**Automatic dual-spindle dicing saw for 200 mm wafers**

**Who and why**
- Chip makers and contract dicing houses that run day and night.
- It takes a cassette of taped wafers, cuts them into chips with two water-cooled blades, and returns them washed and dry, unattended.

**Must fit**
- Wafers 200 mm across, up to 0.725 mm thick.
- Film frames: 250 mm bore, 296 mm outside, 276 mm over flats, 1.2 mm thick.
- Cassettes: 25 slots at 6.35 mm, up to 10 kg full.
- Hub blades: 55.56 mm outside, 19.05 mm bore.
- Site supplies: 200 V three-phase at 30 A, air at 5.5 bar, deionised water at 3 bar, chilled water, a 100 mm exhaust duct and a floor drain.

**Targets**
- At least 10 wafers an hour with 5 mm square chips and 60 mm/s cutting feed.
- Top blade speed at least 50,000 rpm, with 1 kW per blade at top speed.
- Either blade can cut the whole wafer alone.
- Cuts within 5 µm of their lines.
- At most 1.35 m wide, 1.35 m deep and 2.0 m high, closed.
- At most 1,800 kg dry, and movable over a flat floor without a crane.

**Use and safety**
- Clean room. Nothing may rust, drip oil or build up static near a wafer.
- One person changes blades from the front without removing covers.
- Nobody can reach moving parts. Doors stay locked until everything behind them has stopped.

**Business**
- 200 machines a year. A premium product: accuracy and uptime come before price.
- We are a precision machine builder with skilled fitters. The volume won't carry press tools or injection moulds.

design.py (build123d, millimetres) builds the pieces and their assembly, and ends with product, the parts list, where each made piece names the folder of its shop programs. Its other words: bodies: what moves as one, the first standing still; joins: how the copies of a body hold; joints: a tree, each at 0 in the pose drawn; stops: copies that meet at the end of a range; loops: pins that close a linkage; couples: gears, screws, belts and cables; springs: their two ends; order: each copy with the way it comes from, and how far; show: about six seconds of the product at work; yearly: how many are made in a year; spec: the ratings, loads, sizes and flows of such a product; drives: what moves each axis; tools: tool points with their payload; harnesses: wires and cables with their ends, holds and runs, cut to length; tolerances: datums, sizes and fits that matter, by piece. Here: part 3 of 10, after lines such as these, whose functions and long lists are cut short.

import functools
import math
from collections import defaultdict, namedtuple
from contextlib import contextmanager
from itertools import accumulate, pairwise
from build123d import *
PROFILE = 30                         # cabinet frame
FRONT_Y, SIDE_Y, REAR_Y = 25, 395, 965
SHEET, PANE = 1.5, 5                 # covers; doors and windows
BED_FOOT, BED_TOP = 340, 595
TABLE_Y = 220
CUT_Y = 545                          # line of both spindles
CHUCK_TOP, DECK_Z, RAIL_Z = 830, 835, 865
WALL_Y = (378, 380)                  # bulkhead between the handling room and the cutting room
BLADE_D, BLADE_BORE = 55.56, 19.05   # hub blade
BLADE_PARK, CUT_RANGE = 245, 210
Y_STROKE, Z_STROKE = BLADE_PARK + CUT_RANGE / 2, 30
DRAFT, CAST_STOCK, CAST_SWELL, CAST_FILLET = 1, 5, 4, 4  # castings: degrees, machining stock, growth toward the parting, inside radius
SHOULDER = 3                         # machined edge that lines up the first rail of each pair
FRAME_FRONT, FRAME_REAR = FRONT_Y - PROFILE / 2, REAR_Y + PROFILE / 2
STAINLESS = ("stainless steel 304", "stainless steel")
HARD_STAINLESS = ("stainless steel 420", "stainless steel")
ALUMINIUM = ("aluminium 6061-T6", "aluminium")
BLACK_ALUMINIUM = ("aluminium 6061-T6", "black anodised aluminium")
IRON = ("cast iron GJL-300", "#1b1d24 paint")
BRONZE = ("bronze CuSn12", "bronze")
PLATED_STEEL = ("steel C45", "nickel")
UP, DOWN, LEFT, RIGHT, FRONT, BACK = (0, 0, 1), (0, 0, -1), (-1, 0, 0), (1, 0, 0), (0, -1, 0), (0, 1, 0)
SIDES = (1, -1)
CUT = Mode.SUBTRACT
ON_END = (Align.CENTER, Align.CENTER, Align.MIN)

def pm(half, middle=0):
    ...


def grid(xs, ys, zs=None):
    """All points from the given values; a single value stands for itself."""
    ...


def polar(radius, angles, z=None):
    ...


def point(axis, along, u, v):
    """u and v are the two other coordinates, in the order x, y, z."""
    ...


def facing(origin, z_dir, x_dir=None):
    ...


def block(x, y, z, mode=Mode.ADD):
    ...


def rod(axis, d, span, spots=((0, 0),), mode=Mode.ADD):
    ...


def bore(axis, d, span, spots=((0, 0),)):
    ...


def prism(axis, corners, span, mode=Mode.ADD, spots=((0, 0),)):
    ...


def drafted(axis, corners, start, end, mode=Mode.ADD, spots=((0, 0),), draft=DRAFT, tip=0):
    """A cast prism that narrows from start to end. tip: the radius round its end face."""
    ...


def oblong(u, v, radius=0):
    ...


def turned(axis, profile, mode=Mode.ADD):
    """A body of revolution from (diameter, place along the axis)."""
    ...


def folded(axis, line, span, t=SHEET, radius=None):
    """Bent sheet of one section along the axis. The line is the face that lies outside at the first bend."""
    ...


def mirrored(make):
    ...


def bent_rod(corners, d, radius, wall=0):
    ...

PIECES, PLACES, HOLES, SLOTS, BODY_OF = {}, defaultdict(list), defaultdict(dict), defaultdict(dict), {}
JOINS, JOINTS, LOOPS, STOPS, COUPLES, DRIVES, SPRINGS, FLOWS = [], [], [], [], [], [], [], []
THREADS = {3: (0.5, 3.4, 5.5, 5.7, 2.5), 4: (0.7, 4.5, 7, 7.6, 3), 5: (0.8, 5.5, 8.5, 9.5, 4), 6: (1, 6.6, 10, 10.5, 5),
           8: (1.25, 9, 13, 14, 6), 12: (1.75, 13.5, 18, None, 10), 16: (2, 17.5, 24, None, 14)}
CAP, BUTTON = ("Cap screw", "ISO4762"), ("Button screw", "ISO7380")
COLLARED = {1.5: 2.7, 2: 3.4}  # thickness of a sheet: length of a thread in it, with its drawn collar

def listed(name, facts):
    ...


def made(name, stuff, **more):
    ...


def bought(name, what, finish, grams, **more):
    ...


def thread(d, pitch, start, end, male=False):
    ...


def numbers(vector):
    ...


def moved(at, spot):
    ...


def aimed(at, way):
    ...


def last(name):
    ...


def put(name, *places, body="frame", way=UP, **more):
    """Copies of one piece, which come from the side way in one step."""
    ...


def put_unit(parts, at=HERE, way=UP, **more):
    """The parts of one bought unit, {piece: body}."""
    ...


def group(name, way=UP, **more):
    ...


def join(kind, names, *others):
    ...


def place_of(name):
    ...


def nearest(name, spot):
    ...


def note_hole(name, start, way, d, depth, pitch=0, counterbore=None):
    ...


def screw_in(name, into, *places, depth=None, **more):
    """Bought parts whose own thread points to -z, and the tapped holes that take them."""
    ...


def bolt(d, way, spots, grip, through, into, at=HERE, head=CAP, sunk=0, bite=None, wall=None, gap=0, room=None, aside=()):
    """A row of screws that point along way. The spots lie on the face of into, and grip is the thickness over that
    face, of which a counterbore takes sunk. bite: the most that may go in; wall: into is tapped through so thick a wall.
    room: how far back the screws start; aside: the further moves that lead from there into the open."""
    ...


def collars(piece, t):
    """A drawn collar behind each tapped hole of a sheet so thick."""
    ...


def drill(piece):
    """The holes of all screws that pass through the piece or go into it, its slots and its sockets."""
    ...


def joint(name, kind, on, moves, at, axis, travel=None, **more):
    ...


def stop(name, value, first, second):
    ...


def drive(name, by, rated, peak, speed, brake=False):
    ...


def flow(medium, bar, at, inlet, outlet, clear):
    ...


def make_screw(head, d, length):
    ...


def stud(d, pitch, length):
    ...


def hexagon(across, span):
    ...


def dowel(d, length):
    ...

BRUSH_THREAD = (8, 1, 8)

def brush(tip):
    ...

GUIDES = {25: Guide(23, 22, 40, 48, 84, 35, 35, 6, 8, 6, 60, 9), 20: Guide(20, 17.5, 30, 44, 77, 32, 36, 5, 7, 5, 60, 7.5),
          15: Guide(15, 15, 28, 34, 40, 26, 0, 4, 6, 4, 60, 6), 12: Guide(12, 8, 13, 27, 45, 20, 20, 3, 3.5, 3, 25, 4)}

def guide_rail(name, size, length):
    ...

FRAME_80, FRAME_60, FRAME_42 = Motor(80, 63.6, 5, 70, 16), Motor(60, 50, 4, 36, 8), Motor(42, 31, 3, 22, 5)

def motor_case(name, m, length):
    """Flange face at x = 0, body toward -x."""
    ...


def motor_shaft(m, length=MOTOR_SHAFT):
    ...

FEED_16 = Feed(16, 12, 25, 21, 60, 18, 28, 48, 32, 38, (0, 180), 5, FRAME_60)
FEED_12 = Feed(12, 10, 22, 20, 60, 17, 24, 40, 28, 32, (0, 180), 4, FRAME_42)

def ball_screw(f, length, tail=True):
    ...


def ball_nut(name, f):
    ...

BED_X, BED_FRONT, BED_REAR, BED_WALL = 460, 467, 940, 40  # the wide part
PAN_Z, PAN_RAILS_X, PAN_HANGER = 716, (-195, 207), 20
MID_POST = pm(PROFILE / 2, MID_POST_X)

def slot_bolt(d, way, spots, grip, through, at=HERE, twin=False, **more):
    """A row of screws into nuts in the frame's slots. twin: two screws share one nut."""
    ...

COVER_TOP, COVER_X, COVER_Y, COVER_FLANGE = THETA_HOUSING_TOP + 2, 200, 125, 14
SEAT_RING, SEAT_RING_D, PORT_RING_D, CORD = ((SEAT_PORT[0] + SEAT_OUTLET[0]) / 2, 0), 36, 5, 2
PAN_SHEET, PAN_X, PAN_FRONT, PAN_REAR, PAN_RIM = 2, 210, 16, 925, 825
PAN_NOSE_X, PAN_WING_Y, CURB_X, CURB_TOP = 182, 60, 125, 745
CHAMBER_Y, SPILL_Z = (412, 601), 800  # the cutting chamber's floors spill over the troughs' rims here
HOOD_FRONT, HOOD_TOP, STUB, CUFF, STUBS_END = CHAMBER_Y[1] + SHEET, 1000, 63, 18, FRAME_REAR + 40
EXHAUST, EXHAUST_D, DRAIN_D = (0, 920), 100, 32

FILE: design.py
OUTLET, OUTLET_D, OUTLET_BEND = (154, 900), 42, 55  # in each trough's floor; it takes 28 l/min with the water 7 under the curb
BELLOWS_X, BELLOWS_FOLD, BELLOWS_TOP = 180, 17, CHUCK_TOP + COVER_TOP
BELLOWS_LAP, STRIP_X, STRIP, STRIP_SCREWS = 19, 175, 4, (-150, 0, 150)
BELLOWS_BAR = 12
# The rear bellows is changed and both outlets are cleaned through a hatch in the pan's back
HATCH_X, HATCH_Z, HATCH_RIM, HATCH_SEAL, HOOD_X = 183, (788, 974), 22, 2, PAN_X - PAN_SHEET
HATCH_SCREWS = grid((0, *pm(HATCH_X)), (HATCH_Z[0] - HATCH_RIM / 2, HATCH_Z[1] + HATCH_RIM / 2))
HATCH_FACE = PAN_REAR + 2 * PAN_SHEET + HATCH_SEAL
FRONT_BELLOWS, REAR_BELLOWS = (PAN_FRONT + PAN_SHEET + BELLOWS_BAR, TABLE_Y - COVER_Y), (TABLE_Y + COVER_Y, PAN_REAR - BELLOWS_BAR)


@made("Right trough", STAINLESS)
def make_right_trough():
    start, wing, bend = PAN_FRONT + PAN_SHEET, PAN_WING_Y + 1.1, PAN_X - 2 * PAN_SHEET
    with BuildPart() as trough:
        folded("y", [(CURB_X, CURB_TOP), (CURB_X, PAN_Z), (PAN_X, PAN_Z), (PAN_X, PAN_RIM)], (start, PAN_REAR), PAN_SHEET)
        prism("z", [(PAN_NOSE_X - 1.1, start), (PAN_X, start), (PAN_X, wing), (bend, wing), (bend, wing - 3.6)], (PAN_Z, PAN_RIM), CUT)
        prism("x", oblong(CHAMBER_Y, (SPILL_Z, PAN_RIM + 5)), (bend, PAN_X), CUT)
        bore("z", OUTLET_D - 2 * SHEET, (PAN_Z, PAN_Z + PAN_SHEET), [OUTLET])
        collars("Right trough", PAN_SHEET)
        drill("Right trough")
    return trough.part


@made("Left trough", STAINLESS)
def make_left_trough():
    return mirrored(make_right_trough)


@made("Pan front", STAINLESS)
def make_pan_front():
    with BuildPart() as wall:
        folded("z", [(-PAN_X, PAN_WING_Y), (-PAN_NOSE_X, PAN_FRONT), (PAN_NOSE_X, PAN_FRONT), (PAN_X, PAN_WING_Y)], (PAN_Z, DECK_Z - 1), PAN_SHEET)
        block(pm(PAN_NOSE_X - 4), (PAN_FRONT, PAN_FRONT + PAN_SHEET), (DECK_Z - 1, 858))
        collars("Pan front", PAN_SHEET)
        drill("Pan front")
    return wall.part


@made("Pan end cover", STAINLESS)
def make_pan_end_cover():
    span = (PAN_FRONT - SHEET, PAN_FRONT)
    with BuildPart() as cover:
        prism("y", oblong(pm(PAN_NOSE_X - 2.5), (690, DECK_Z), 2), span)
        prism("y", oblong(pm(130), (680, 712), 2), span, CUT)
        drill("Pan end cover")
    return cover.part


@made("Pan back", STAINLESS)
def make_pan_back():
    span = (PAN_REAR, PAN_REAR + PAN_SHEET)
    with BuildPart() as wall:
        prism("y", oblong(pm(PAN_X + PAN_SHEET), (PAN_Z, HOOD_TOP)), span)
        prism("y", hatch_outline(0), span, CUT)
        collars("Pan back", PAN_SHEET)
        drill("Pan back")
    return wall.part


def hatch_outline(rim):
    return oblong(pm(HATCH_X + rim), (HATCH_Z[0] - rim, HATCH_Z[1] + rim), 3)


@made("Pan hatch", STAINLESS)
def make_pan_hatch():
    with BuildPart() as hatch:
        prism("y", hatch_outline(HATCH_RIM), (-PAN_SHEET, 0))
        bore("y", EXHAUST_D - 2 * SHEET, (-PAN_SHEET, 0), [EXHAUST])
        drill("Pan hatch")
    return hatch.part


@made("Hatch gasket", ("rubber EPDM", "black rubber"))
def make_hatch_gasket():
    span = (0, HATCH_SEAL + 0.5)  # as cut; the hatch squeezes it by a fifth
    with BuildPart() as gasket:
        prism("y", hatch_outline(HATCH_RIM), span)
        prism("y", hatch_outline(0), span, CUT)
        bore("y", THREADS[4][1], span, HATCH_SCREWS)
    return gasket.part


def stub(d, length):
    span = (0, length)
    with BuildPart() as tube:
        rod("y", d, span)
        bore("y", d - 2 * SHEET, span)
    return tube.part


@made("Exhaust stub", STAINLESS)
def make_exhaust_stub():
    return stub(EXHAUST_D, STUBS_END - HATCH_FACE)


@made("Drain stub", STAINLESS)
def make_drain_stub():
    return stub(DRAIN_D, STUB)


@bought("Drain bend", "stainless weld bend 42 x 1.5, radius 55, with one long leg", "stainless steel", 230, material="stainless steel 304")
def make_drain_bend():
    level = -OUTLET_BEND - 5
    with BuildPart() as tube:
        bent_rod([(0, 0, 0), (0, 0, level), (0, STUBS_END - OUTLET[1], level)], OUTLET_D, OUTLET_BEND, SHEET)
    return tube.part


@bought("Hose cuff", "end cuff of a drain hose 32, with its worm drive clip", "grey rubber", 45, material="rubber EPDM")
def make_hose_cuff():
    with BuildPart() as cuff:
        rod("y", DRAIN_D + 10, pm(CUFF, STUB))
        rod("y", DRAIN_D + 12, pm(4.5, STUB - CUFF / 2))
        rod("x", 9, pm(10), [(STUB - CUFF / 2, DRAIN_D / 2 + 9)])
        bore("y", DRAIN_D, pm(CUFF, STUB))
    return cuff.part


@made("Pan tab", STAINLESS)
def make_pan_tab():
    with BuildPart() as tab:
        prism("x", [(-20, 0), (-20, -27, 4), (20, -27, 4), (20, 0)], (-3, 0))
        drill("Pan tab")
    return tab.part


@made("Drip guard", STAINLESS)
def make_drip_guard():
    top, side = PAN_Z - PROFILE - 1, MID_POST[0]
    with BuildPart() as guard:
        folded("y", [(132, top), (side - 37, top), (side, top - 45), (side, 560)], (FRAME_FRONT + 2, WALL_Y[0] - 8))
        drill("Drip guard")
    return guard.part


@made("Mist hood", STAINLESS)
def make_mist_hood():
    """Its skirts hang inside the troughs' walls, and it is seal-welded to them and to the pan's back."""
    side, foot = HOOD_X, PAN_RIM - 22
    with BuildPart() as hood:
        folded("y", [(-side, foot), (-side, HOOD_TOP), (side, HOOD_TOP), (side, foot)], (HOOD_FRONT, PAN_REAR), PAN_SHEET)
    return hood.part


BAFFLE, BAFFLE_SHEET, BAFFLE_SCREW = [(740, HOOD_TOP - 6), (800, 880), (800, 842)], 2.5, (151, 20)  # the screws: x, and up the slope from the bend


@made("Spray baffle", STAINLESS)
def make_spray_baffle():
    with BuildPart() as baffle:
        folded("x", BAFFLE, pm(HOOD_X - PAN_SHEET), BAFFLE_SHEET, 40)
        with Locations(*[facing(hole.at, hole.way) for hole in HOLES["Spray baffle"].values()]):
            Cylinder(2, 10, mode=CUT)  # M4
    return baffle.part


@made("Bellows bar", STAINLESS)
def make_bellows_bar():
    with BuildPart() as bar:
        block(pm(STRIP_X), (-BELLOWS_BAR, 0), (-BELLOWS_BAR, 0))
        drill("Bellows bar")
    return bar.part


@made("Bellows strip", BLACK_ALUMINIUM)
def make_bellows_strip():
    with BuildPart() as strip:
        block(pm(STRIP_X), pm(5), (0, STRIP))
        drill("Bellows strip")
    return strip.part


def way_bellows(name, length, folds):
    """A pleated cover, open below, between two end frames with flaps, which lap over the pan's bar at y = 0 and over the table's cover."""
    pitch, foot = (length - 4) / (2 * folds), PAN_Z + 8 - BELLOWS_TOP
    ridge = [(2 + k * pitch, -BELLOWS_FOLD * (k % 2)) for k in range(2 * folds + 1)]

    def pleats(inset):
        with BuildPart(mode=Mode.PRIVATE) as form:
            prism("x", [(2, foot), *[(y, z - inset) for y, z in ridge], (length - 2, foot)], pm(BELLOWS_X))
            side = [(BELLOWS_X + z - inset, y) for y, z in ridge]
            prism("z", side + [(-x, y) for x, y in side[::-1]], (foot, 0), Mode.INTERSECT)
        return form.part

    outer, inner = pleats(0), pleats(2)
    with BuildPart() as cover:
        for span in ((0, 2), (length - 2, length)):
            block(pm(BELLOWS_X), span, (foot, 0))
        block(pm(BELLOWS_X - BELLOWS_FOLD), (0, length), (foot, -BELLOWS_FOLD), CUT)
        add(outer)
        add(inner, mode=CUT)
        block(pm(STRIP_X), (1 - BELLOWS_BAR, 2), (0, 2))
        block(pm(BELLOWS_X), (length - 2, length + BELLOWS_LAP), (0, 2))
        drill(name)
    return cover.part


@bought("Front bellows", "way cover bellows 360 wide, 17 folds, polyurethane", "#23263a rubber", 260, material="rubber PU")
def make_front_bellows():
    return way_bellows("Front bellows", FRONT_BELLOWS[1] - FRONT_BELLOWS[0], 17)


@bought("Rear bellows", "way cover bellows 360 wide, 19 folds, polyurethane", "#23263a rubber", 300, material="rubber PU")
def make_rear_bellows():
    return way_bellows("Rear bellows", REAR_BELLOWS[1] - REAR_BELLOWS[0], 19)


def fit_pan():
    put("Drip guard", way=FRONT, travel=WALL_Y[0])
    slot_bolt(4, RIGHT, grid(MID_POST[0], FRONT_Y, pm(20, 605)), SHEET, "Drip guard", twin=True)
    tabs = [Pos(x - side * PROFILE / 2, 400, PAN_Z) * Rot(0, 0, 90 - 90 * side) for x, side in zip(PAN_RAILS_X, (-1, 1))]
    with group("pan", path=[(0, 0, 5), (0, -80, 0), (0, 0, 300)]):  # TIG welded
        troughs = put("Left trough") + put("Right trough")
        join("weld", put("Pan front", way=FRONT), *troughs)
        join("weld", put("Pan back", way=BACK), *troughs)
        join("weld", put("Bellows bar", Pos(0, FRONT_BELLOWS[0], BELLOWS_TOP), path=[(0, 10, 0), (0, 0, 100)]), "Pan front")
        join("weld", put("Bellows bar", Pos(0, REAR_BELLOWS[1], BELLOWS_TOP) * Rot(0, 0, 180), path=[(0, -10, 0), (0, 0, 300)]), "Pan back")
        fit_mist_hood()
        join("weld", "Mist hood", "Pan back", *troughs)
        for trough, at, x in zip(troughs, tabs, pm(OUTLET[0])):
            join("weld", put("Drain bend", Pos(x, OUTLET[1], PAN_Z), way=DOWN), trough)
            join("weld", put("Pan tab", at, way=DOWN), trough)
    for at in tabs:
        slot_bolt(6, RIGHT, [(0, 0, -PROFILE / 2)], 3, "Pan tab", at)
    put("Pan end cover", way=FRONT)
    spots = grid((-160, 0, 160), PAN_FRONT, 824) + grid(0, PAN_FRONT, 796) + grid(pm(113), PAN_FRONT, 723.5)
    bolt(4, BACK, spots, SHEET, "Pan end cover", "Pan front", bite=4.5, wall=COLLARED[PAN_SHEET])


def fit_bellows():
    for name, span, bodies in (("Front bellows", FRONT_BELLOWS, ("frame", "x table")), ("Rear bellows", REAR_BELLOWS, ("x table", "frame"))):
        bar = nearest("Bellows bar", (0, span[bodies.index("frame")], BELLOWS_TOP))
        at, hatch = place_of(bar), [(0, 0, HATCH_Z[0] - PAN_Z - 4), (0, PAN_REAR - TABLE_Y, 0)] * (name == "Rear bellows")
        cover, = put(name, at, body="x table", path=hatch)  # its flaps are bedded in sealant
        for y, under, wall in ((-BELLOWS_BAR / 2, bar, BELLOWS_BAR), (span[1] - span[0] + BELLOWS_LAP - 5.5, last("Table cover"), COLLARED[2])):
            way_out = hatch * (under == bar)
            strip, = put("Bellows strip", at * Pos(0, y, 2), body=BODY_OF[under], path=[aimed(at, (0, 4, 10)), aimed(at, (0, 6, 0)), *(way_out or [(0, 0, 100)])])
            bolt(4, DOWN, grid(STRIP_SCREWS, y, 0), STRIP + 2, (strip, cover), under, at, BUTTON, bite=min(wall + 1.5, 6), wall=wall,
                 aside=[aimed(at.inverse(), move) for move in way_out])
        start, end = ([body, [0, y, BELLOWS_TOP - 8]] for body, y in zip(bodies, span))
        SPRINGS.append({"copy": cover, "from": start, "to": end})


def fit_mist_hood():
    with group("mist hood"):
        put("Mist hood")
        join("weld", put("Spray baffle", way=DOWN), "Mist hood")
        top, bend = (Vector(0, *corner) for corner in BAFFLE[:2])
        slope = facing(bend, Vector(RIGHT).cross(top - bend), RIGHT)
        bolt(4, DOWN, grid(pm(BAFFLE_SCREW[0]), BAFFLE_SCREW[1], BAFFLE_SHEET), 0, (), "Spray baffle", slope, bite=6, wall=BAFFLE_SHEET, room=250)


def fit_hatch():
    put("Hatch gasket", Pos(0, PAN_REAR + PAN_SHEET, 0), way=BACK)
    with group("pan hatch", BACK):
        put("Pan hatch", Pos(0, HATCH_FACE, 0))
        join("weld", put("Exhaust stub", Pos(EXHAUST[0], HATCH_FACE, EXHAUST[1]), way=BACK), "Pan hatch")
    bolt(4, FRONT, [point("y", PAN_REAR + PAN_SHEET, *spot) for spot in HATCH_SCREWS], PAN_SHEET + HATCH_SEAL, "Pan hatch", "Pan back", head=BUTTON,
         bite=4, wall=COLLARED[PAN_SHEET])


# ---------------------------------------------------------------- bridge, Y and Z axes
BRIDGE_X, BRIDGE_Y, BEAM_Z, LEG_X, BRIDGE_WALL = 515, (706, 905), (1015, 1335), (235, BED_X), 40
BRIDGE_FOOT_Y, BRIDGE_FOOT = (646, BED_REAR), 40
Y_RAILS_Z, Y_SCREW_Z, Y_SCALE_Z, Y_RAIL, Y_SCREW, Y_SCALE_SCREW_X = (1060, 1290), 1175, 1112, 900, 522, 400
Y_PLATE_BACK = BRIDGE_Y[0] - FEED_16.high - FEED_16.under
Y_RAIL_SEAT = Y_PLATE_BACK + GUIDES[20].top
Y_PLATE, Y_PLATE_X, Y_PLATE_Z, Y_NUT_X = 20, 73, (-155, 165), 57  # about the Y screw
Z_RAIL_X, Z_RAIL, Z_RAIL_MID, Z_SCREW, Z_NUT_Z = 41.5, 220, 1140, 182, 1225
Z_PLATE_BACK = Y_PLATE_BACK - Y_PLATE - FEED_12.high - FEED_12.under
Z_RAIL_SEAT = Z_PLATE_BACK + GUIDES[15].top
SPINDLE_Z = CHUCK_TOP + BLADE_D / 2 + Z_STROKE
HOLDER_OFFSET, HOLDER_X, HOLDER_Y, HOLDER_Z = 120, 65, 35, (34, 76)  # from the blade; about the spindle's axis
# The spindle swings on a dowel. Two screws in the holder's lip set it square to the feed, before its four screws are tightened.
HOLDER_LIP, SPINDLE_SCREW_Y, YAW_SCREWS = (-43, -33), 24, grid(pm(55), 27)
SPINDLE_DOWEL = (0, SPINDLE_SCREW_Y)
SCOPE_X, SCOPE_Y, HEAD_PARK = 45, -90, BLADE_PARK + HOLDER_OFFSET

BRIDGE_RIB, CORE_WINDOW, EYE_BOLT_X, FOOT_SPOT = 35, 100, 296, 34
BRIDGE_BOLTS = grid([side * x for side in SIDES for x in (LEG_X[0] + 30, LEG_X[1] - 30)], (BRIDGE_FOOT_Y[0] + 20, BRIDGE_FOOT_Y[1] - 17), BED_TOP)
BRIDGE_DOWELS, DOWEL_SEAT = grid(pm(sum(LEG_X) / 2), BRIDGE_FOOT_Y[0] + 20), 22
CARRIAGE_BUFFER = 2 * (HOLDER_OFFSET - Y_PLATE_X) + 41  # meets the other carriage before the two blades' covers do


def bridge_cores(end, mode):
    """The rooms between the ribs, and their windows in the back up to y = end."""
    cell, leg = (2 * (BRIDGE_X - BRIDGE_WALL) - 4 * BRIDGE_RIB) / 5, (BED_TOP + BRIDGE_FOOT, BEAM_Z[0])
    beam_cells, leg_cells = grid([k * (cell + BRIDGE_RIB) for k in range(-2, 3)], sum(BEAM_Z) / 2), grid(pm(sum(LEG_X) / 2), sum(leg) / 2)
    for wide, high, spots in ((cell, BEAM_Z[1] - BEAM_Z[0] - 2 * BRIDGE_WALL, beam_cells), (LEG_X[1] - LEG_X[0] - 2 * BRIDGE_WALL, leg[1] - leg[0], leg_cells)):
        with BuildPart(mode=Mode.PRIVATE) as room:
            block(pm(wide / 2), (BRIDGE_Y[0] + BRIDGE_WALL, BRIDGE_Y[1] - BRIDGE_WALL), pm(high / 2))
            fillet(room.edges(), 20)
        with Locations(*[(x, 0, z) for x, z in spots]):
            add(room.part, mode=mode)
    rod("y", CORE_WINDOW, (BRIDGE_Y[1] - BRIDGE_WALL, end), beam_cells + [(x, z + up) for x, z in leg_cells for up in pm(95)], mode)


def bridge_pads():
    """The strips on the front: (half the length, z, y of the finished face)."""
    rails = [(Y_RAIL / 2 + 5, pm(17, z), Y_RAIL_SEAT - SHOULDER * (z == Y_RAILS_Z[0])) for z in Y_RAILS_Z]
    return [*rails, (BRIDGE_X + 25, (Y_SCALE_Z - 13, Y_SCREW_Z + 48), BRIDGE_Y[0])]


def bridge_outside():
    """The bridge as the sand gives it, with stock on its pads. The mould parts at its back."""
    end, foot, face, back = BRIDGE_X + CAST_SWELL + CAST_STOCK, BED_TOP - CAST_SWELL - CAST_STOCK, BRIDGE_Y[0] + 5, BRIDGE_Y[1]
    half = [(LEG_X[0], BEAM_Z[0], 25), (LEG_X[0], foot, 6), (LEG_X[1], foot, 6), (LEG_X[1], BEAM_Z[0] - 70, 30), (end, BEAM_Z[0], 12), (end, BEAM_Z[1], 12)]
    flange = oblong(pm((LEG_X[1] - LEG_X[0]) / 2), (foot, BED_TOP + BRIDGE_FOOT + 7), 6)
    with BuildPart(mode=Mode.PRIVATE) as bridge:
        block(pm(end + 40), (face, back), (foot - 10, BEAM_Z[1] + 10))
        for length, z, y in bridge_pads():
            drafted("y", oblong(pm(length), z, 8), face, y - CAST_STOCK, draft=3)
        fillet(bridge.faces().filter_by_position(Axis.Y, face - 0.1, face + 0.1)[0].inner_wires().edges(), CAST_FILLET)
        drafted("y", half + [(-x, z, r) for x, z, r in half[::-1]], back, BRIDGE_FOOT_Y[0], Mode.INTERSECT)
        for y in BRIDGE_FOOT_Y:
            drafted("y", flange, back, y, spots=grid(pm(sum(LEG_X) / 2), 0))
    return bridge.part


def bridge_faces():
    """What is milled off: (the way that the new face looks, x, y, z)."""
    across, depth, edge = pm(BRIDGE_X + 20), (BRIDGE_FOOT_Y[0] - 10, BRIDGE_FOOT_Y[1] + 10), Y_RAILS_Z[0] - GUIDES[20].rail_w / 2
    return [(DOWN, across, depth, (BED_TOP - 20, BED_TOP)),
            *[((side, 0, 0), (side * BRIDGE_X, side * across[1]), depth, (BEAM_Z[0] - 30, BEAM_Z[1] + 10)) for side in SIDES],
            *[(FRONT, across, (depth[0], y), (z[0] - 5, z[1] + 5)) for _, z, y in bridge_pads()],
            (FRONT, across, (depth[0], Y_RAIL_SEAT), (edge, edge + 45))]


@made("Bridge", IRON)
def make_bridge():
    """Gate-shaped box casting; its cores are shaken out through the windows in the back."""
    with BuildPart() as bridge:
        add(bridge_outside())
        bridge_cores(BRIDGE_Y[1], CUT)
        for _, *room in bridge_faces():
            block(*room, CUT)
        bore("z", FOOT_SPOT, (BED_TOP + BRIDGE_FOOT, BED_TOP + BRIDGE_FOOT + 10), [spot[:2] for spot in BRIDGE_BOLTS + BRIDGE_DOWELS])
        drill("Bridge")
    return bridge.part


@listed("Dowel pin 12x40", {"bought": "ISO2338 12x40", "finish": "steel"})
def make_bridge_dowel():
    return dowel(12, 40)


@bought("Carriage buffer", "stop rod 13 x 135 with a urethane tip and an M8 stud", "zinc steel", 130, threads=stud(8, 1.25, 12))
def make_carriage_buffer():
    with BuildPart() as buffer:
        rod("z", 8, (-12, 0))
        hexagon(13, (0, CARRIAGE_BUFFER - 10))
        rod("z", 12, (CARRIAGE_BUFFER - 10, CARRIAGE_BUFFER))
    return buffer.part


@bought("Y rail", "profile rail guide size 20", "steel", 1990)
def make_y_rail():
    return guide_rail("Y rail", 20, Y_RAIL)


@bought("Y ball screw", "ground ball screw 16 x 5", "steel", 720)
def make_y_ball_screw():
    return ball_screw(FEED_16, Y_SCREW)


@bought("Y ball nut", "ground ball screw 16 x 5", "steel", 170)
def make_y_ball_nut():
    return ball_nut("Y ball nut", FEED_16)


@bought("Y motor", "five-phase stepper motor 60, 0.8 N m 24 V 35 W, with encoder", "black paint", 700)
def make_y_motor():
    return motor_case("Y motor", FRAME_60, 56)


@bought("Y motor shaft", "five-phase stepper motor 60, 0.8 N m 24 V 35 W, with encoder", "steel", 30)
def make_y_motor_shaft():
    return motor_shaft(FRAME_60)


@bought("Y scale", "linear encoder 0.1 um with two heads, 5 V 2 W", "aluminium", 480)
def make_y_scale():
    with BuildPart() as bar:
        block(pm(Y_SCALE_SCREW_X + 10), (-12, 0), pm(9))
        drill("Y scale")
        for wide, span in ((THREADS[4][1], (-12, 0)), (8, (-12, -7.5))):  # the ends float in slots
            with BuildSketch(Plane.XZ.offset(-span[0])):
                with Locations(*grid(pm(Y_SCALE_SCREW_X), 0)):
                    SlotCenterToCenter(3, wide)
            extrude(amount=span[0] - span[1], mode=CUT)
    return bar.part


@bought("Y scale head", "linear encoder 0.1 um with two heads, 5 V 2 W", "black paint", 50)
def make_y_scale_head():
    with BuildPart() as head:
        block(pm(20), (Y_PLATE_BACK - BRIDGE_Y[0], -12.8), pm(9))
        drill("Y scale head")
    return head.part


def rail_ribs(x, size, seat, foot, span, edge=4):
    """Two ribs along z, which rise toward -y from foot to the seats of their rails. The left one has the edge."""
    half = GUIDES[size].rail_w / 2
    for side in SIDES:
        block((side * (x - half - 1), side * (x + half + edge)), (seat, foot), span)
    block((-x - half - edge, -x - half), (seat - SHOULDER, seat), span)


@made("Y carriage", PLATED_STEEL)
def make_y_carriage():
    with BuildPart() as plate:
        prism("y", oblong(pm(Y_PLATE_X), Y_PLATE_Z, 5), (-Y_PLATE, 0))
        rail_ribs(Z_RAIL_X, 15, Z_RAIL_SEAT - Y_PLATE_BACK, -Y_PLATE, pm(Z_RAIL / 2, Z_RAIL_MID - Y_SCREW_Z), 2.5)
        drill("Y carriage")
    return plate.part


@bought("Z rail", "profile rail guide size 15, short blocks", "steel", 320)
def make_z_rail():
    return guide_rail("Z rail", 15, Z_RAIL)


@bought("Z ball screw", "ground ball screw 12 x 2", "steel", 120)
def make_z_ball_screw():
    return ball_screw(FEED_12, Z_SCREW, tail=False)


@bought("Z ball nut", "ground ball screw 12 x 2", "steel", 130)
def make_z_ball_nut():
    return ball_nut("Z ball nut", FEED_12)


@bought("Z motor", "five-phase stepper motor 42, 0.25 N m 24 V 20 W, with encoder and spring brake 0.3 N m", "black paint", 560)
def make_z_motor():
    return motor_case("Z motor", FRAME_42, 85)


@bought("Z motor shaft", "five-phase stepper motor 42, 0.25 N m 24 V 20 W, with encoder and spring brake 0.3 N m", "steel", 14)
def make_z_motor_shaft():
    return motor_shaft(FRAME_42)


@made("Z slide", STAINLESS)
def make_z_slide():
    with BuildPart() as plate:
        prism("y", oblong(pm(HOLDER_X), (HOLDER_Z[0], round(Z_NUT_Z + 25 - SPINDLE_Z)), 5), (HOLDER_Y, Z_PLATE_BACK - CUT_Y))
        drill("Z slide")
    return plate.part


@made("Spindle holder", STAINLESS)
def make_spindle_holder():
    with BuildPart() as holder:
        block(pm(HOLDER_X), (HOLDER_LIP[0], HOLDER_Y), HOLDER_Z)
        block(pm(HOLDER_X), HOLDER_LIP, (HOLDER_Z[0] - 13, HOLDER_Z[0]))
        chamfer(holder.edges().filter_by(Axis.Z).group_by(Axis.Y)[0], 3)
        drill("Spindle holder")
    return holder.part


@made("Microscope bracket", ALUMINIUM)
def make_microscope_bracket():
    with BuildPart() as plate:
        prism("z", oblong(pm(20), (-26, -SCOPE_Y - 15), 5), (-10, 0))
        bore("z", 30, (-10, 0))
        bore("z", 12, (-10, 0), [(0, -SCOPE_Y - SPINDLE_SCREW_Y)])  # the spindle's screw and its key pass here
        drill("Microscope bracket")
    return plate.part


@bought("Microscope", "alignment microscope with camera, coaxial and ring light, 24 V 5 W", "black paint", 420)
def make_microscope():
    with BuildPart() as scope:
        turned("z", [(0, -98), (14, -98), (14, -100), (24, -100), (29.9, -92), (29.9, 0), (48, 0), (48, 5), (28, 5), (28, 60), (0, 60)])
        prism("z", oblong(pm(14.5), pm(14.5), 2), (60, 102))
        drill("Microscope")
    return scope.part


LENS_HOOD, LENS_HOOD_Z, PURGE_Z = 24, (-105, -75), -97


@made("Lens hood", BLACK_ALUMINIUM)
def make_lens_hood():
    """Bearing air comes in through a jet, sweeps the lens and leaves by the sight hole, so that no spray gets in."""
    foot, top = LENS_HOOD_Z
    with BuildPart() as hood:
        prism("z", oblong((-18, LENS_HOOD), pm(18), 6), LENS_HOOD_Z)
        bore("z", 30, (foot + 2, top))
        bore("z", 12, LENS_HOOD_Z)
        bore("x", 1, (0, LENS_HOOD), [(0, PURGE_Z)])
        drill("Lens hood")
    return hood.part


# ---------------------------------------------------------------- air spindles and wheel covers
# Origin: the middle of the blade, x toward the rear. The underside is flat, so that it passes over the wafer.
# Air goes from the rear cap along the top gallery to the sleeve's two waists and on to the thrust plate, and through the jets into
# the gaps. Water goes forward in one side gallery, past the stator, round the sleeve and back in the other.
# Each journal gives 15 N/um at 5 bar and is vented at both ends. The first mode lies near 590 Hz, so whirl would begin at about 70,000 rpm.
# The housing is earthed. The shaft floats on air and its brushes sit in insulating holders: one brings the sensing voltage and the other
# reads it back
SPINDLE_SIDE, SPINDLE_TOP, SPINDLE_UNDER, SPINDLE_BORE, SPINDLE_LAND = 32, HOLDER_Z[0], -25.5, 44, 41
NOSE_CAP, THRUST_PLATE, THRUST_SPACER, SPINDLE_BODY, REAR_CAP, REAR_CAP_TOP = (14, 21), (21, 26), (26, 32), (32, 262), (262, 294), 40
JOURNAL_D, NECK_D, TAIL_D, AIR_GAP, JOURNAL_GAP, THRUST_D = 26, 20, 8, 0.02, 0.015, 40
VENT_GROOVE_D, COLLAR_VENTS, COLLAR_VENT_D = 22, polar(11.5, range(0, 360, 90)), 2
SLEEVE_X, SLEEVE, WAIST_D = SPINDLE_BODY[0], 162, 40
AIR_WAISTS, WATER_WAIST, EXHAUST_WAIST, JET_ROWS = ((4, 50), (112, 158)), (58, 86), (94, 100), (7.5, 46, 116, 155)  # along the sleeve
JET, JET_ANGLES, THRUST_JET_R = 0.6, range(0, 360, 60), 16.5
JOURNAL_JET, JOURNAL_JET_ANGLES, JOURNAL_RELIEF = 0.4, range(0, 360, 30), (52, 110)
STATOR, END_TURNS, ROTOR_D, ROTOR_SEAT, PORTS_X, BRUSH_X = (200, 252), 8, 24, 16, 269, 283
GALLERY_D, AIR_GALLERY, WATER_GALLERIES = 4, [(0, 28)], grid(pm(24), 13)
SCALLOP_D, SCALLOP = 38, 6  # a disc cutter opens each gallery into its waist
SCALLOPS = [(SLEEVE_X + waist[0] + 2, (0, 8.5)) for waist in AIR_WAISTS] + [(SLEEVE_X + WATER_WAIST[0] + 4, (y, 4)) for y in pm(7.5)]
CAP_SCREWS, MOUNT_SCREW = grid(pm(14), 27) + grid(pm(25), -17), 16
NOSE_TAPER = [(10, -6), (12, 10)]
NUT_THREAD, MOUNT_THREAD = (18, 1, (-12, 0, 0), (-6, 0, 0)), (18, 1, (-12, 0, 0), (-7, 0, 0))
WHEEL_COVER_TOP, COOLING_Y, SHOWER_Y, COOLING_X, NOZZLE_SOCKET, NOZZLE_LEVEL = 54, 44, -43, 9.5, (-8, 6), -22
SHOWER_PORT_Z, NOZZLE_TIP, NOZZLE_HOLES = 26, -20, (-8, 0, 8)
# To change a blade, its head comes so far toward the middle, the nozzle block swings back and the breakage sensor slides up.
BLADE_CHANGE, NOZZLE_SWING, SENSOR_LIFT = 150, 25, 7
NOZZLE_BLOCK_Y, NOZZLE_PIVOT, EAR_ROOM, SENSOR_FORK, SENSOR_SCREW_Z = (35, 53), (29, 48), (22.5, 33), (5, 34), 49


def spindle_section(top=SPINDLE_TOP):
    return [(-SPINDLE_SIDE, SPINDLE_UNDER, 6), (SPINDLE_SIDE, SPINDLE_UNDER, 6), (SPINDLE_SIDE, top, 2), (-SPINDLE_SIDE, top, 2)]


@made("Spindle housing", STAINLESS)
def make_spindle_housing():
    (front, back), d = SPINDLE_BODY, SPINDLE_BORE
    land = (SLEEVE_X + SLEEVE + 0.5, STATOR[0] + END_TURNS)  # the stator stops on it
    with BuildPart() as housing:
        prism("x", spindle_section(), SPINDLE_BODY)
        turned("x", [(0, front), (d + 1, front), (d, front + 0.5), (d, land[0]), (SPINDLE_LAND, land[0]), (SPINDLE_LAND, land[1]), (d, land[1]),
                     (d, back - 0.5), (d + 1, back), (0, back)], CUT)
        bore("x", GALLERY_D, SPINDLE_BODY, AIR_GALLERY)
        bore("x", GALLERY_D, (SLEEVE_X + WATER_WAIST[0], back), WATER_GALLERIES)
        for x, spot in SCALLOPS:
            bore("x", SCALLOP_D, (x, x + SCALLOP), [spot])
        bore("y", 5, pm(SPINDLE_SIDE), [(SLEEVE_X + sum(EXHAUST_WAIST) / 2, 0)])  # exhaust between the journals
        drill("Spindle housing")
    return housing.part


@made("Journal sleeve", BRONZE)
def make_journal_sleeve():
    """Both journal bearings, each with two rows of twelve jets, and the rear face of the thrust bearing."""
    outer, relief = SPINDLE_BORE + 0.03, JOURNAL_D + 2
    waists = [corner for a, b in sorted([*AIR_WAISTS, WATER_WAIST, EXHAUST_WAIST]) for corner in ((outer, a), (WAIST_D, a), (WAIST_D, b), (outer, b))]
    with BuildPart() as sleeve:
        turned("x", [(JOURNAL_D, 0), (outer, 0), *waists, (outer, SLEEVE - 0.5), (outer - 1, SLEEVE), (JOURNAL_D, SLEEVE)])
        bore("x", relief, JOURNAL_RELIEF)
        for axis in "yz":
            bore(axis, 4, pm(outer), [(sum(EXHAUST_WAIST) / 2, 0)])
        with BuildPart(mode=Mode.PRIVATE) as jet:
            turned("z", [(0, -1), (JOURNAL_JET, -1), (JOURNAL_JET, 1.5), (2, 2), (2, 10), (0, 10)])
        with Locations(*[facing((x, *spot), (0, *spot)) for x in JET_ROWS for spot in polar(JOURNAL_D / 2, JOURNAL_JET_ANGLES)]):
            add(jet.part, mode=CUT)
        bore("x", JET, (0, JET_ROWS[0]), polar(THRUST_JET_R, JET_ANGLES))
    return sleeve.part


def spindle_shaft(name):
    journal, front, back, seat = JOURNAL_D - 2 * JOURNAL_GAP, THRUST_SPACER[0] + AIR_GAP, SLEEVE_X - AIR_GAP, ROTOR_SEAT + 0.02
    with BuildPart() as shaft:
        turned("x", [(0, NOSE_TAPER[0][1]), *NOSE_TAPER, (12, 13), (NECK_D - 0.1, 13), (NECK_D - 0.1, front), (THRUST_D, front), (THRUST_D, back),
                     (journal, back), (journal, STATOR[0] - 5), (journal - 2, STATOR[0] - 4), (22, STATOR[0] - 4), (22, STATOR[0] + 5), (seat, STATOR[0] + 5),
                     (seat, STATOR[1] - 1), (seat - 1, STATOR[1]), (TAIL_D, STATOR[1]), (TAIL_D, BRUSH_X + 5), (0, BRUSH_X + 5)])
        for root, d, (a, b) in ((NECK_D - 1, NECK_D, (front - 2, front)), (VENT_GROOVE_D, JOURNAL_D, (back, back + 2))):  # reliefs for the grinding wheel
            turned("x", [(root, a), (d, a), (d, b), (root, b)], CUT)
        bore("x", COLLAR_VENT_D, (front, back + 1), COLLAR_VENTS)  # the front journal's air passes the collar to the air seal
        drill(name)
    return shaft.part


@made("Spindle shaft", HARD_STAINLESS)
def make_spindle_shaft():
    return spindle_shaft("Spindle shaft")


@made("Left-hand spindle shaft", HARD_STAINLESS)
def make_left_hand_spindle_shaft():
    return spindle_shaft("Left-hand spindle shaft")


@made("Spindle nose cap", STAINLESS)
def make_spindle_nose_cap():
    """Shuts the thrust plate's air groove. The air that escapes along the shaft keeps water out."""
    with BuildPart() as cap:
        prism("x", spindle_section(), NOSE_CAP)
        bore("x", NECK_D + 0.5, NOSE_CAP)
        drill("Spindle nose cap")
    return cap.part


@made("Thrust plate", BRONZE)
def make_thrust_plate():
    """Front face of the air thrust bearing."""
    feed = AIR_GALLERY[0][1]
    with BuildPart() as plate:
        prism("x", spindle_section(), THRUST_PLATE)
        bore("x", JOURNAL_D, THRUST_PLATE)
        with BuildSketch(Plane.YZ.offset(THRUST_PLATE[0])):
            Circle(THRUST_JET_R + 2)
            Circle(THRUST_JET_R - 2, mode=CUT)
            SlotCenterPoint((0, (THRUST_JET_R + 1 + feed) / 2), (0, feed), 4)
        extrude(amount=1.5, mode=CUT)
        bore("x", 3, THRUST_PLATE, AIR_GALLERY)
        bore("x", JET, THRUST_PLATE, polar(THRUST_JET_R, JET_ANGLES))
        bore("x", THREADS[4][1], THRUST_PLATE, CAP_SCREWS)
    return plate.part


@made("Thrust spacer", STAINLESS)
def make_thrust_spacer():
    """Ground 0.04 thicker than its shaft's collar: it alone sets the thrust bearing's play."""
    with BuildPart() as spacer:
        prism("x", spindle_section(), THRUST_SPACER)
        bore("x", THRUST_D + 2, THRUST_SPACER)
        bore("x", 3, THRUST_SPACER, AIR_GALLERY)
        bore("x", THREADS[4][1], THRUST_SPACER, CAP_SCREWS)
        bore("y", 3, pm(SPINDLE_SIDE), [(sum(THRUST_SPACER) / 2, 0)])  # exhaust round the collar
    return spacer.part


@made("Spindle rear cap", STAINLESS)
def make_spindle_rear_cap():
    with BuildPart() as cap:
        prism("x", spindle_section(REAR_CAP_TOP), REAR_CAP)
        bore("x", 32, (REAR_CAP[0], BRUSH_X + 8))
        bore("x", 4, REAR_CAP, [(0, -11)])  # the rear journal's air leaves through the motor
        for y, z in AIR_GALLERY + WATER_GALLERIES:
            bore("x", GALLERY_D, (REAR_CAP[0], PORTS_X + 2), [(y, z)])
            bore("x", PORT_RING_D + 2 * CORD, (REAR_CAP[0], REAR_CAP[0] + 0.75 * CORD), [(y, z)])
            bore("z", 3.5, (z, REAR_CAP_TOP), [(PORTS_X, y)])
        bore("y", 6, pm(SPINDLE_SIDE), [(BRUSH_X, 0)])
        bore("z", 9, (0, REAR_CAP_TOP), [(BRUSH_X, 0)])  # for the motor's leads
        drill("Spindle rear cap")
    return cap.part


@bought("Spindle socket", "power socket M12 for three phases, with its earth contact on the shell", "nickel", 14, threads=stud(12, 1, 8))
def make_spindle_socket():
    with BuildPart() as socket:
        rod("z", 12, (-8, 15))
        hexagon(14, (0, 4))
        bore("z", 9, (7, 15))
        rod("z", 1.5, (7, 14), polar(2.5, range(45, 360, 90)))
    return socket.part


@bought("Spindle stator", "built-in spindle motor 1200 W 200 V 0.19 N m 60000 rpm, sensorless", "copper", 520)
def make_spindle_stator():
    with BuildPart() as stator:
        rod("x", SPINDLE_BORE - 0.04, (STATOR[0] + END_TURNS, STATOR[1] - END_TURNS))
        rod("x", SPINDLE_BORE - 4, STATOR)
        bore("x", ROTOR_D + 0.6, STATOR)
    return stator.part


@bought("Spindle rotor", "built-in spindle motor 1200 W 200 V 0.19 N m 60000 rpm, sensorless", "steel", 115)
def make_spindle_rotor():
    with BuildPart() as rotor:
        rod("x", ROTOR_D, (STATOR[0] + 5, STATOR[1] - 5))
        bore("x", ROTOR_SEAT, STATOR)  # shrunk on
    return rotor.part


@bought("Shaft brush", "sprung carbon brush with its lead, in an insulating M8 holder of PEEK", "#b9a98c plastic", 4, threads=stud(*BRUSH_THREAD))
def make_shaft_brush():
    return brush(TAIL_D / 2 - SPINDLE_SIDE)


def blade_mount():
    seat, end = BLADE_BORE - 0.01, MOUNT_THREAD[3][0]  # blade spindle 19.05
    with BuildPart() as mount:
        turned("x", [(10, -12), (16.6, -12), (18, -11.3), (18, end), (16.5, end), (16.5, end + 2), (seat, end + 2), (seat, 0), (44, 0), (44, 3),
                     (22, 10), *NOSE_TAPER[::-1], (10, -6.5), (5.5, -6.5), (5.5, -9), (10, -9)])
        bore("x", 1.6, (-12, -9), polar(6.6, range(0, 360, 90)))  # the spanner's inner pins hold the shaft here
    return mount.part


@made("Blade mount", HARD_STAINLESS, threads=[thread(*MOUNT_THREAD, True)])
def make_blade_mount():
    return blade_mount()


@made("Left-hand blade mount", HARD_STAINLESS, threads=[{**thread(*MOUNT_THREAD, True), "left": True}])
def make_left_hand_blade_mount():
    return blade_mount()


@bought("Left-hand screw", "socket cap screw M5 x 16, left-hand thread", "stainless steel", 4, threads=[{**stud(5, 0.8, MOUNT_SCREW)[0], "left": True}])
def make_left_hand_screw():
    return make_screw(CAP, 5, MOUNT_SCREW)


@bought("Hub blade", "diamond hub blade 55.56 x 19.05", "aluminium", 20)
def make_hub_blade():
    with BuildPart() as blade:
        turned("x", [(BLADE_BORE, -6), (36, -6), (53.5, -0.6), (53.5, -0.06), (BLADE_D, -0.06), (BLADE_D, 0), (BLADE_BORE, 0)])
    return blade.part


def blade_nut():
    with BuildPart() as nut:
        turned("x", [(18, -12), (30, -12), (32, -11), (32, -6), (18, -6)])
        bore("x", 2.5, (-12, -9), polar(12.3, range(0, 360, 90)))  # for the pin spanner
    return nut.part


@made("Blade nut", HARD_STAINLESS, threads=[thread(*NUT_THREAD)])
def make_blade_nut():
    return blade_nut()


@made("Left-hand blade nut", HARD_STAINLESS, threads=[{**thread(*NUT_THREAD), "left": True}])
def make_left_hand_blade_nut():
    return blade_nut()


def wheel_cover(name, side):
    """About the blade's middle, y toward the rear. It has a room for the nozzle block's ear, and in its open face a track for the sensor."""
    span, (foot, socket), rear, face = pm(NOSE_CAP[0]), NOZZLE_SOCKET, NOZZLE_BLOCK_Y[0], -side * NOSE_CAP[0]
    with BuildPart() as cover:
        prism("x", [(-54, foot, 2), (rear, foot, 1), (rear, WHEEL_COVER_TOP, 7), (-32, WHEEL_COVER_TOP, 2), (-32, SHOWER_PORT_Z, 4.5),
                    (-54, SHOWER_PORT_Z, 2)], span)
        bore("x", 62, span)
        prism("x", oblong((EAR_ROOM[0], 2 * rear), (EAR_ROOM[1], 2 * WHEEL_COVER_TOP), 4.5), (span[0], 0), CUT)
        block((face, 0), pm(6.05), (0, WHEEL_COVER_TOP), CUT)
        prism("x", oblong(pm(6.05), (0, SENSOR_FORK[1] + SENSOR_LIFT + 4), 3.5), (0, side * (SENSOR_FORK[0] + 0.5)), CUT)
        bore("z", 4.1, NOZZLE_SOCKET, [(0, SHOWER_Y)])
        bore("z", 3, (socket, SHOWER_PORT_Z), [(0, SHOWER_Y)])
        drill(name)
    return cover.part


@made("Right wheel cover", ALUMINIUM)
def make_right_wheel_cover():
    return wheel_cover("Right wheel cover", 1)


@made("Left wheel cover", ALUMINIUM)
def make_left_wheel_cover():
    return wheel_cover("Left wheel cover", -1)


@made("Nozzle block", ALUMINIUM)
def make_nozzle_block():
    """The cover's rear wing, whose one port feeds both cooling nozzles. Swung back, its ear's heel meets the cover."""
    (front, rear), (foot, socket), (y, z), top, swing = NOZZLE_BLOCK_Y, NOZZLE_SOCKET, NOZZLE_PIVOT, WHEEL_COVER_TOP, math.radians(NOZZLE_SWING)
    heel = y + (EAR_ROOM[0] - y + (top - z) * math.sin(swing)) / math.cos(swing)
    with BuildPart() as wing:
        prism("x", [(front, foot), (rear, foot, 2), (rear, top, 2), (heel, top), (y - 6, z), (y - 5, z - 5), (front, z - 12, 4.5)], pm(NOSE_CAP[0]))
        block((0, NOSE_CAP[0]), (0, front), (foot, top), CUT)
        bore("x", 4.2, pm(NOSE_CAP[0]), [NOZZLE_PIVOT])
        bore("z", 4.1, (foot, socket + 14), grid(pm(COOLING_X), COOLING_Y))
        for side in SIDES:  # drilled through the port, clear of its thread
            mouth = Vector(-0.7 * side, COOLING_Y, top)
            run = Vector(side * COOLING_X, COOLING_Y, socket + 11) - mouth
            with Locations(facing(mouth + run / 10, run)):
                Cylinder(1.5, 0.9 * run.length, align=ON_END, mode=CUT)
        drill("Nozzle block")
    return wing.part


NOZZLE_D, NOZZLE_WALL, NOZZLE_BEND, NOZZLE_FLAT = 4, 0.5, 10, 3
COOLING_PATH = [(0, 0, NOZZLE_SOCKET[1] - 4), (0, 0, NOZZLE_LEVEL), (0, NOZZLE_TIP - COOLING_Y, NOZZLE_LEVEL)]
SHOWER_PATH = [(0, 0, NOZZLE_SOCKET[1]), (0, 0, -14.5), (0, 15, -21)]


def cooling_nozzle(side):
    """A tube along the blade with three holes toward it; its end is pressed shut."""
    tip, taper = COOLING_PATH[-1][1], 1.2 * NOZZLE_D
    with BuildPart() as tube:
        bent_rod([*COOLING_PATH[:2], (0, tip + NOZZLE_FLAT + taper, NOZZLE_LEVEL)], NOZZLE_D, NOZZLE_BEND, NOZZLE_WALL)
        with BuildSketch(Plane((0, tip + NOZZLE_FLAT, NOZZLE_LEVEL), RIGHT, FRONT), mode=Mode.PRIVATE) as flat:
            SlotOverall(math.pi * (NOZZLE_D - NOZZLE_WALL) / 2 + NOZZLE_WALL, 2 * NOZZLE_WALL)
        with BuildSketch(Plane((0, tip + NOZZLE_FLAT + taper, NOZZLE_LEVEL), RIGHT, FRONT), mode=Mode.PRIVATE) as neck:
            SlotOverall(NOZZLE_D - 0.02, NOZZLE_D - 0.1)
        loft([flat.sketch, neck.sketch])
        extrude(flat.sketch, NOZZLE_FLAT)
        bore("x", 1, (0, -side * NOZZLE_D), grid([y - COOLING_Y for y in NOZZLE_HOLES], NOZZLE_LEVEL))
    return tube.part


@made("Right cooling nozzle", STAINLESS)
def make_right_cooling_nozzle():
    return cooling_nozzle(1)


@made("Left cooling nozzle", STAINLESS)
def make_left_cooling_nozzle():
    return cooling_nozzle(-1)


@made("Shower nozzle", STAINLESS)
def make_shower_nozzle():
    with BuildPart() as tube:
        bent_rod(SHOWER_PATH, NOZZLE_D, NOZZLE_BEND, NOZZLE_WALL)
    return tube.part


@bought("Breakage sensor", "fibre-optic blade breakage sensor on a slotted slide, 24 V 1 W", "black plastic", 18)
def make_breakage_sensor():
    """Its fork straddles the blade's edge."""
    top, face = WHEEL_COVER_TOP + 8, -NOSE_CAP[0]
    with BuildPart() as sensor:
        prism("y", [(0, top), (face, top), (face, 31), (-6, 26), (-2.5, 26), (-2.5, 30), (1.5, 30), (1.5, 26), (SENSOR_FORK[0], 26), SENSOR_FORK,
                    (0, SENSOR_FORK[1])], pm(6))
        with BuildSketch(Plane.YZ):
            with Locations((0, SENSOR_SCREW_Z - SENSOR_LIFT / 2)):
                SlotOverall(SENSOR_LIFT + 4, 4.2, rotation=90)
        extrude(amount=face, both=True, mode=CUT)
    return sensor.part


def fit_wheel_cover(n, side, blade, at, slide):
    hand, nose, wing, lift = "Right" if side > 0 else "Left", aimed(at, LEFT), f"nozzle block {n}", f"breakage sensor {n}"

    def clamp_screw(spot, face):
        way = (face, 0, 0)
        note_hole(cover, moved(blade, (0, *spot)), (-face, 0, 0), 4, NOSE_CAP[0], THREADS[4][0])
        return put("Thumb screw", blade * facing((face * NOSE_CAP[0], *spot), way), body=slide, way=way, travel=25)[0]

    cover, = put(f"{hand} wheel cover", blade, body=slide, way=nose)
    bolt(4, RIGHT, grid(NOSE_CAP[0], pm(26), 27), 2 * NOSE_CAP[0], cover, "Spindle nose cap", at, sunk=9, bite=6, wall=NOSE_CAP[1] - NOSE_CAP[0])
    join("glue", put("Shower nozzle", blade * Pos(0, SHOWER_Y, 0), body=slide, way=DOWN), cover)
    screw_in("Fitting M5 6", cover, blade * Pos(0, SHOWER_Y, SHOWER_PORT_Z))
    with group(wing, BACK, travel=80):
        holder, = put("Nozzle block", blade, body=wing)
        for name, x in (("Right cooling nozzle", COOLING_X), ("Left cooling nozzle", -COOLING_X)):
            join("glue", put(name, blade * Pos(x, COOLING_Y, 0), body=wing, way=DOWN), holder)
        screw_in("Fitting M5 6", holder, blade * Pos(0, COOLING_Y, WHEEL_COVER_TOP))
    pivot = moved(blade, (0, *NOZZLE_PIVOT))
    joint(wing, "hinge", slide, wing, pivot, RIGHT, (0, NOZZLE_SWING), holds_by=[clamp_screw(NOZZLE_PIVOT, -1), holder], after={f"y{n} axis": BLADE_CHANGE})
    sensor, = put("Breakage sensor", at, body=lift, path=[(0, 0, SENSOR_LIFT), aimed(at, (-40, 0, 0))])
    screw = clamp_screw((0, SENSOR_SCREW_Z), -side)
    joint(lift, "slide", slide, lift, moved(blade, (0, 0, SENSOR_SCREW_Z)), UP, (0, SENSOR_LIFT), holds_by=[screw, sensor])
    for name, end, pair in ((wing, NOZZLE_SWING, (holder, cover)), (lift, SENSOR_LIFT, (sensor, screw))):
        stop(name, 0, *pair)
        stop(name, end, *pair)


def fit_spindle(n, side, slide):
    """Both blades turn the same way, so the right spindle has left-hand threads at its nose."""
    blade, rotor = Pos(side * BLADE_PARK, CUT_Y, SPINDLE_Z), f"spindle {n}"
    at = blade * Rot(0, 0, 90 - 90 * side)
    nose, rear = aimed(at, LEFT), aimed(at, RIGHT)
    shaft, mount, nut = (f"Left-hand {name.lower()}" if side > 0 else name for name in ("Spindle shaft", "Blade mount", "Blade nut"))
    housing, = put("Spindle housing", at, body=slide)
    join("press", put("Journal sleeve", at * Pos(SLEEVE_X, 0, 0), body=slide, way=nose, travel=160), housing)  # shrunk in flush, and the two lapped as one face
    put(shaft, at, body=rotor, way=nose, travel=280)
    motor = put_unit({"Spindle stator": slide, "Spindle rotor": rotor}, at, rear, travel=120)
    join("glue", motor[0], housing)
    join("press", motor[1], shaft)
    put("Port O-ring", *[at * facing((REAR_CAP[0] + 0.375 * CORD, *spot), RIGHT) for spot in AIR_GALLERY + WATER_GALLERIES], body=slide, way=rear)
    for name, way in (("Thrust spacer", nose), ("Thrust plate", nose), ("Spindle nose cap", nose), ("Spindle rear cap", rear)):
        put(name, at, body=slide, way=way)
    cap = last("Spindle rear cap")
    bolt(4, RIGHT, [(SPINDLE_BODY[0], *spot) for spot in CAP_SCREWS], SPINDLE_BODY[0] - NOSE_CAP[0], "Spindle nose cap", housing, at, sunk=4.5, bite=12)
    bolt(4, LEFT, [(SPINDLE_BODY[1], *spot) for spot in CAP_SCREWS], REAR_CAP[1] - SPINDLE_BODY[1], cap, housing, at, sunk=14.5)
    screw_in("Shaft brush", cap, *[at * facing((BRUSH_X, hand * SPINDLE_SIDE, 0), (0, hand, 0)) for hand in SIDES])
    screw_in("Spindle socket", cap, at * Pos(BRUSH_X, 0, REAR_CAP_TOP))
    screw_in("Fitting M5 6", cap, *[at * Pos(PORTS_X, y, REAR_CAP_TOP) * Rot(0, 0, 30) for y, _ in AIR_GALLERY + WATER_GALLERIES])
    put(mount, at, body=rotor, way=nose)
    note_hole(last(shaft), moved(at, (NOSE_TAPER[0][1], 0, 0)), rear, 5, MOUNT_SCREW, THREADS[5][0])
    put("Left-hand screw" if side > 0 else f"Cap screw M5x{MOUNT_SCREW}", at * facing((NOSE_TAPER[0][1] - 3, 0, 0), LEFT), body=rotor, way=nose, travel=16)
    put("Hub blade", at, body=rotor, way=nose)
    put(nut, at, body=rotor, way=nose)
    fit_wheel_cover(n, side, blade, at, slide)
    joint(rotor, "hinge", slide, rotor, numbers(blade.position), RIGHT)
    drive(rotor, motor, 0.19, 0.29, 360000)
    flow("water", 2, at, *[(PORTS_X, y, REAR_CAP_TOP + 8) for y, _ in WATER_GALLERIES], 1.5)
    flow("air", 5, at, (PORTS_X, 0, REAR_CAP_TOP + 8), (SLEEVE_X + JET_ROWS[0], THRUST_JET_R + 1, 0), 1.5)  # as far as a front jet
    flow("water", 3, blade * Pos(0, COOLING_Y, 0), (0, 0, WHEEL_COVER_TOP + 8), (COOLING_X, -COOLING_Y, NOZZLE_LEVEL), 2)
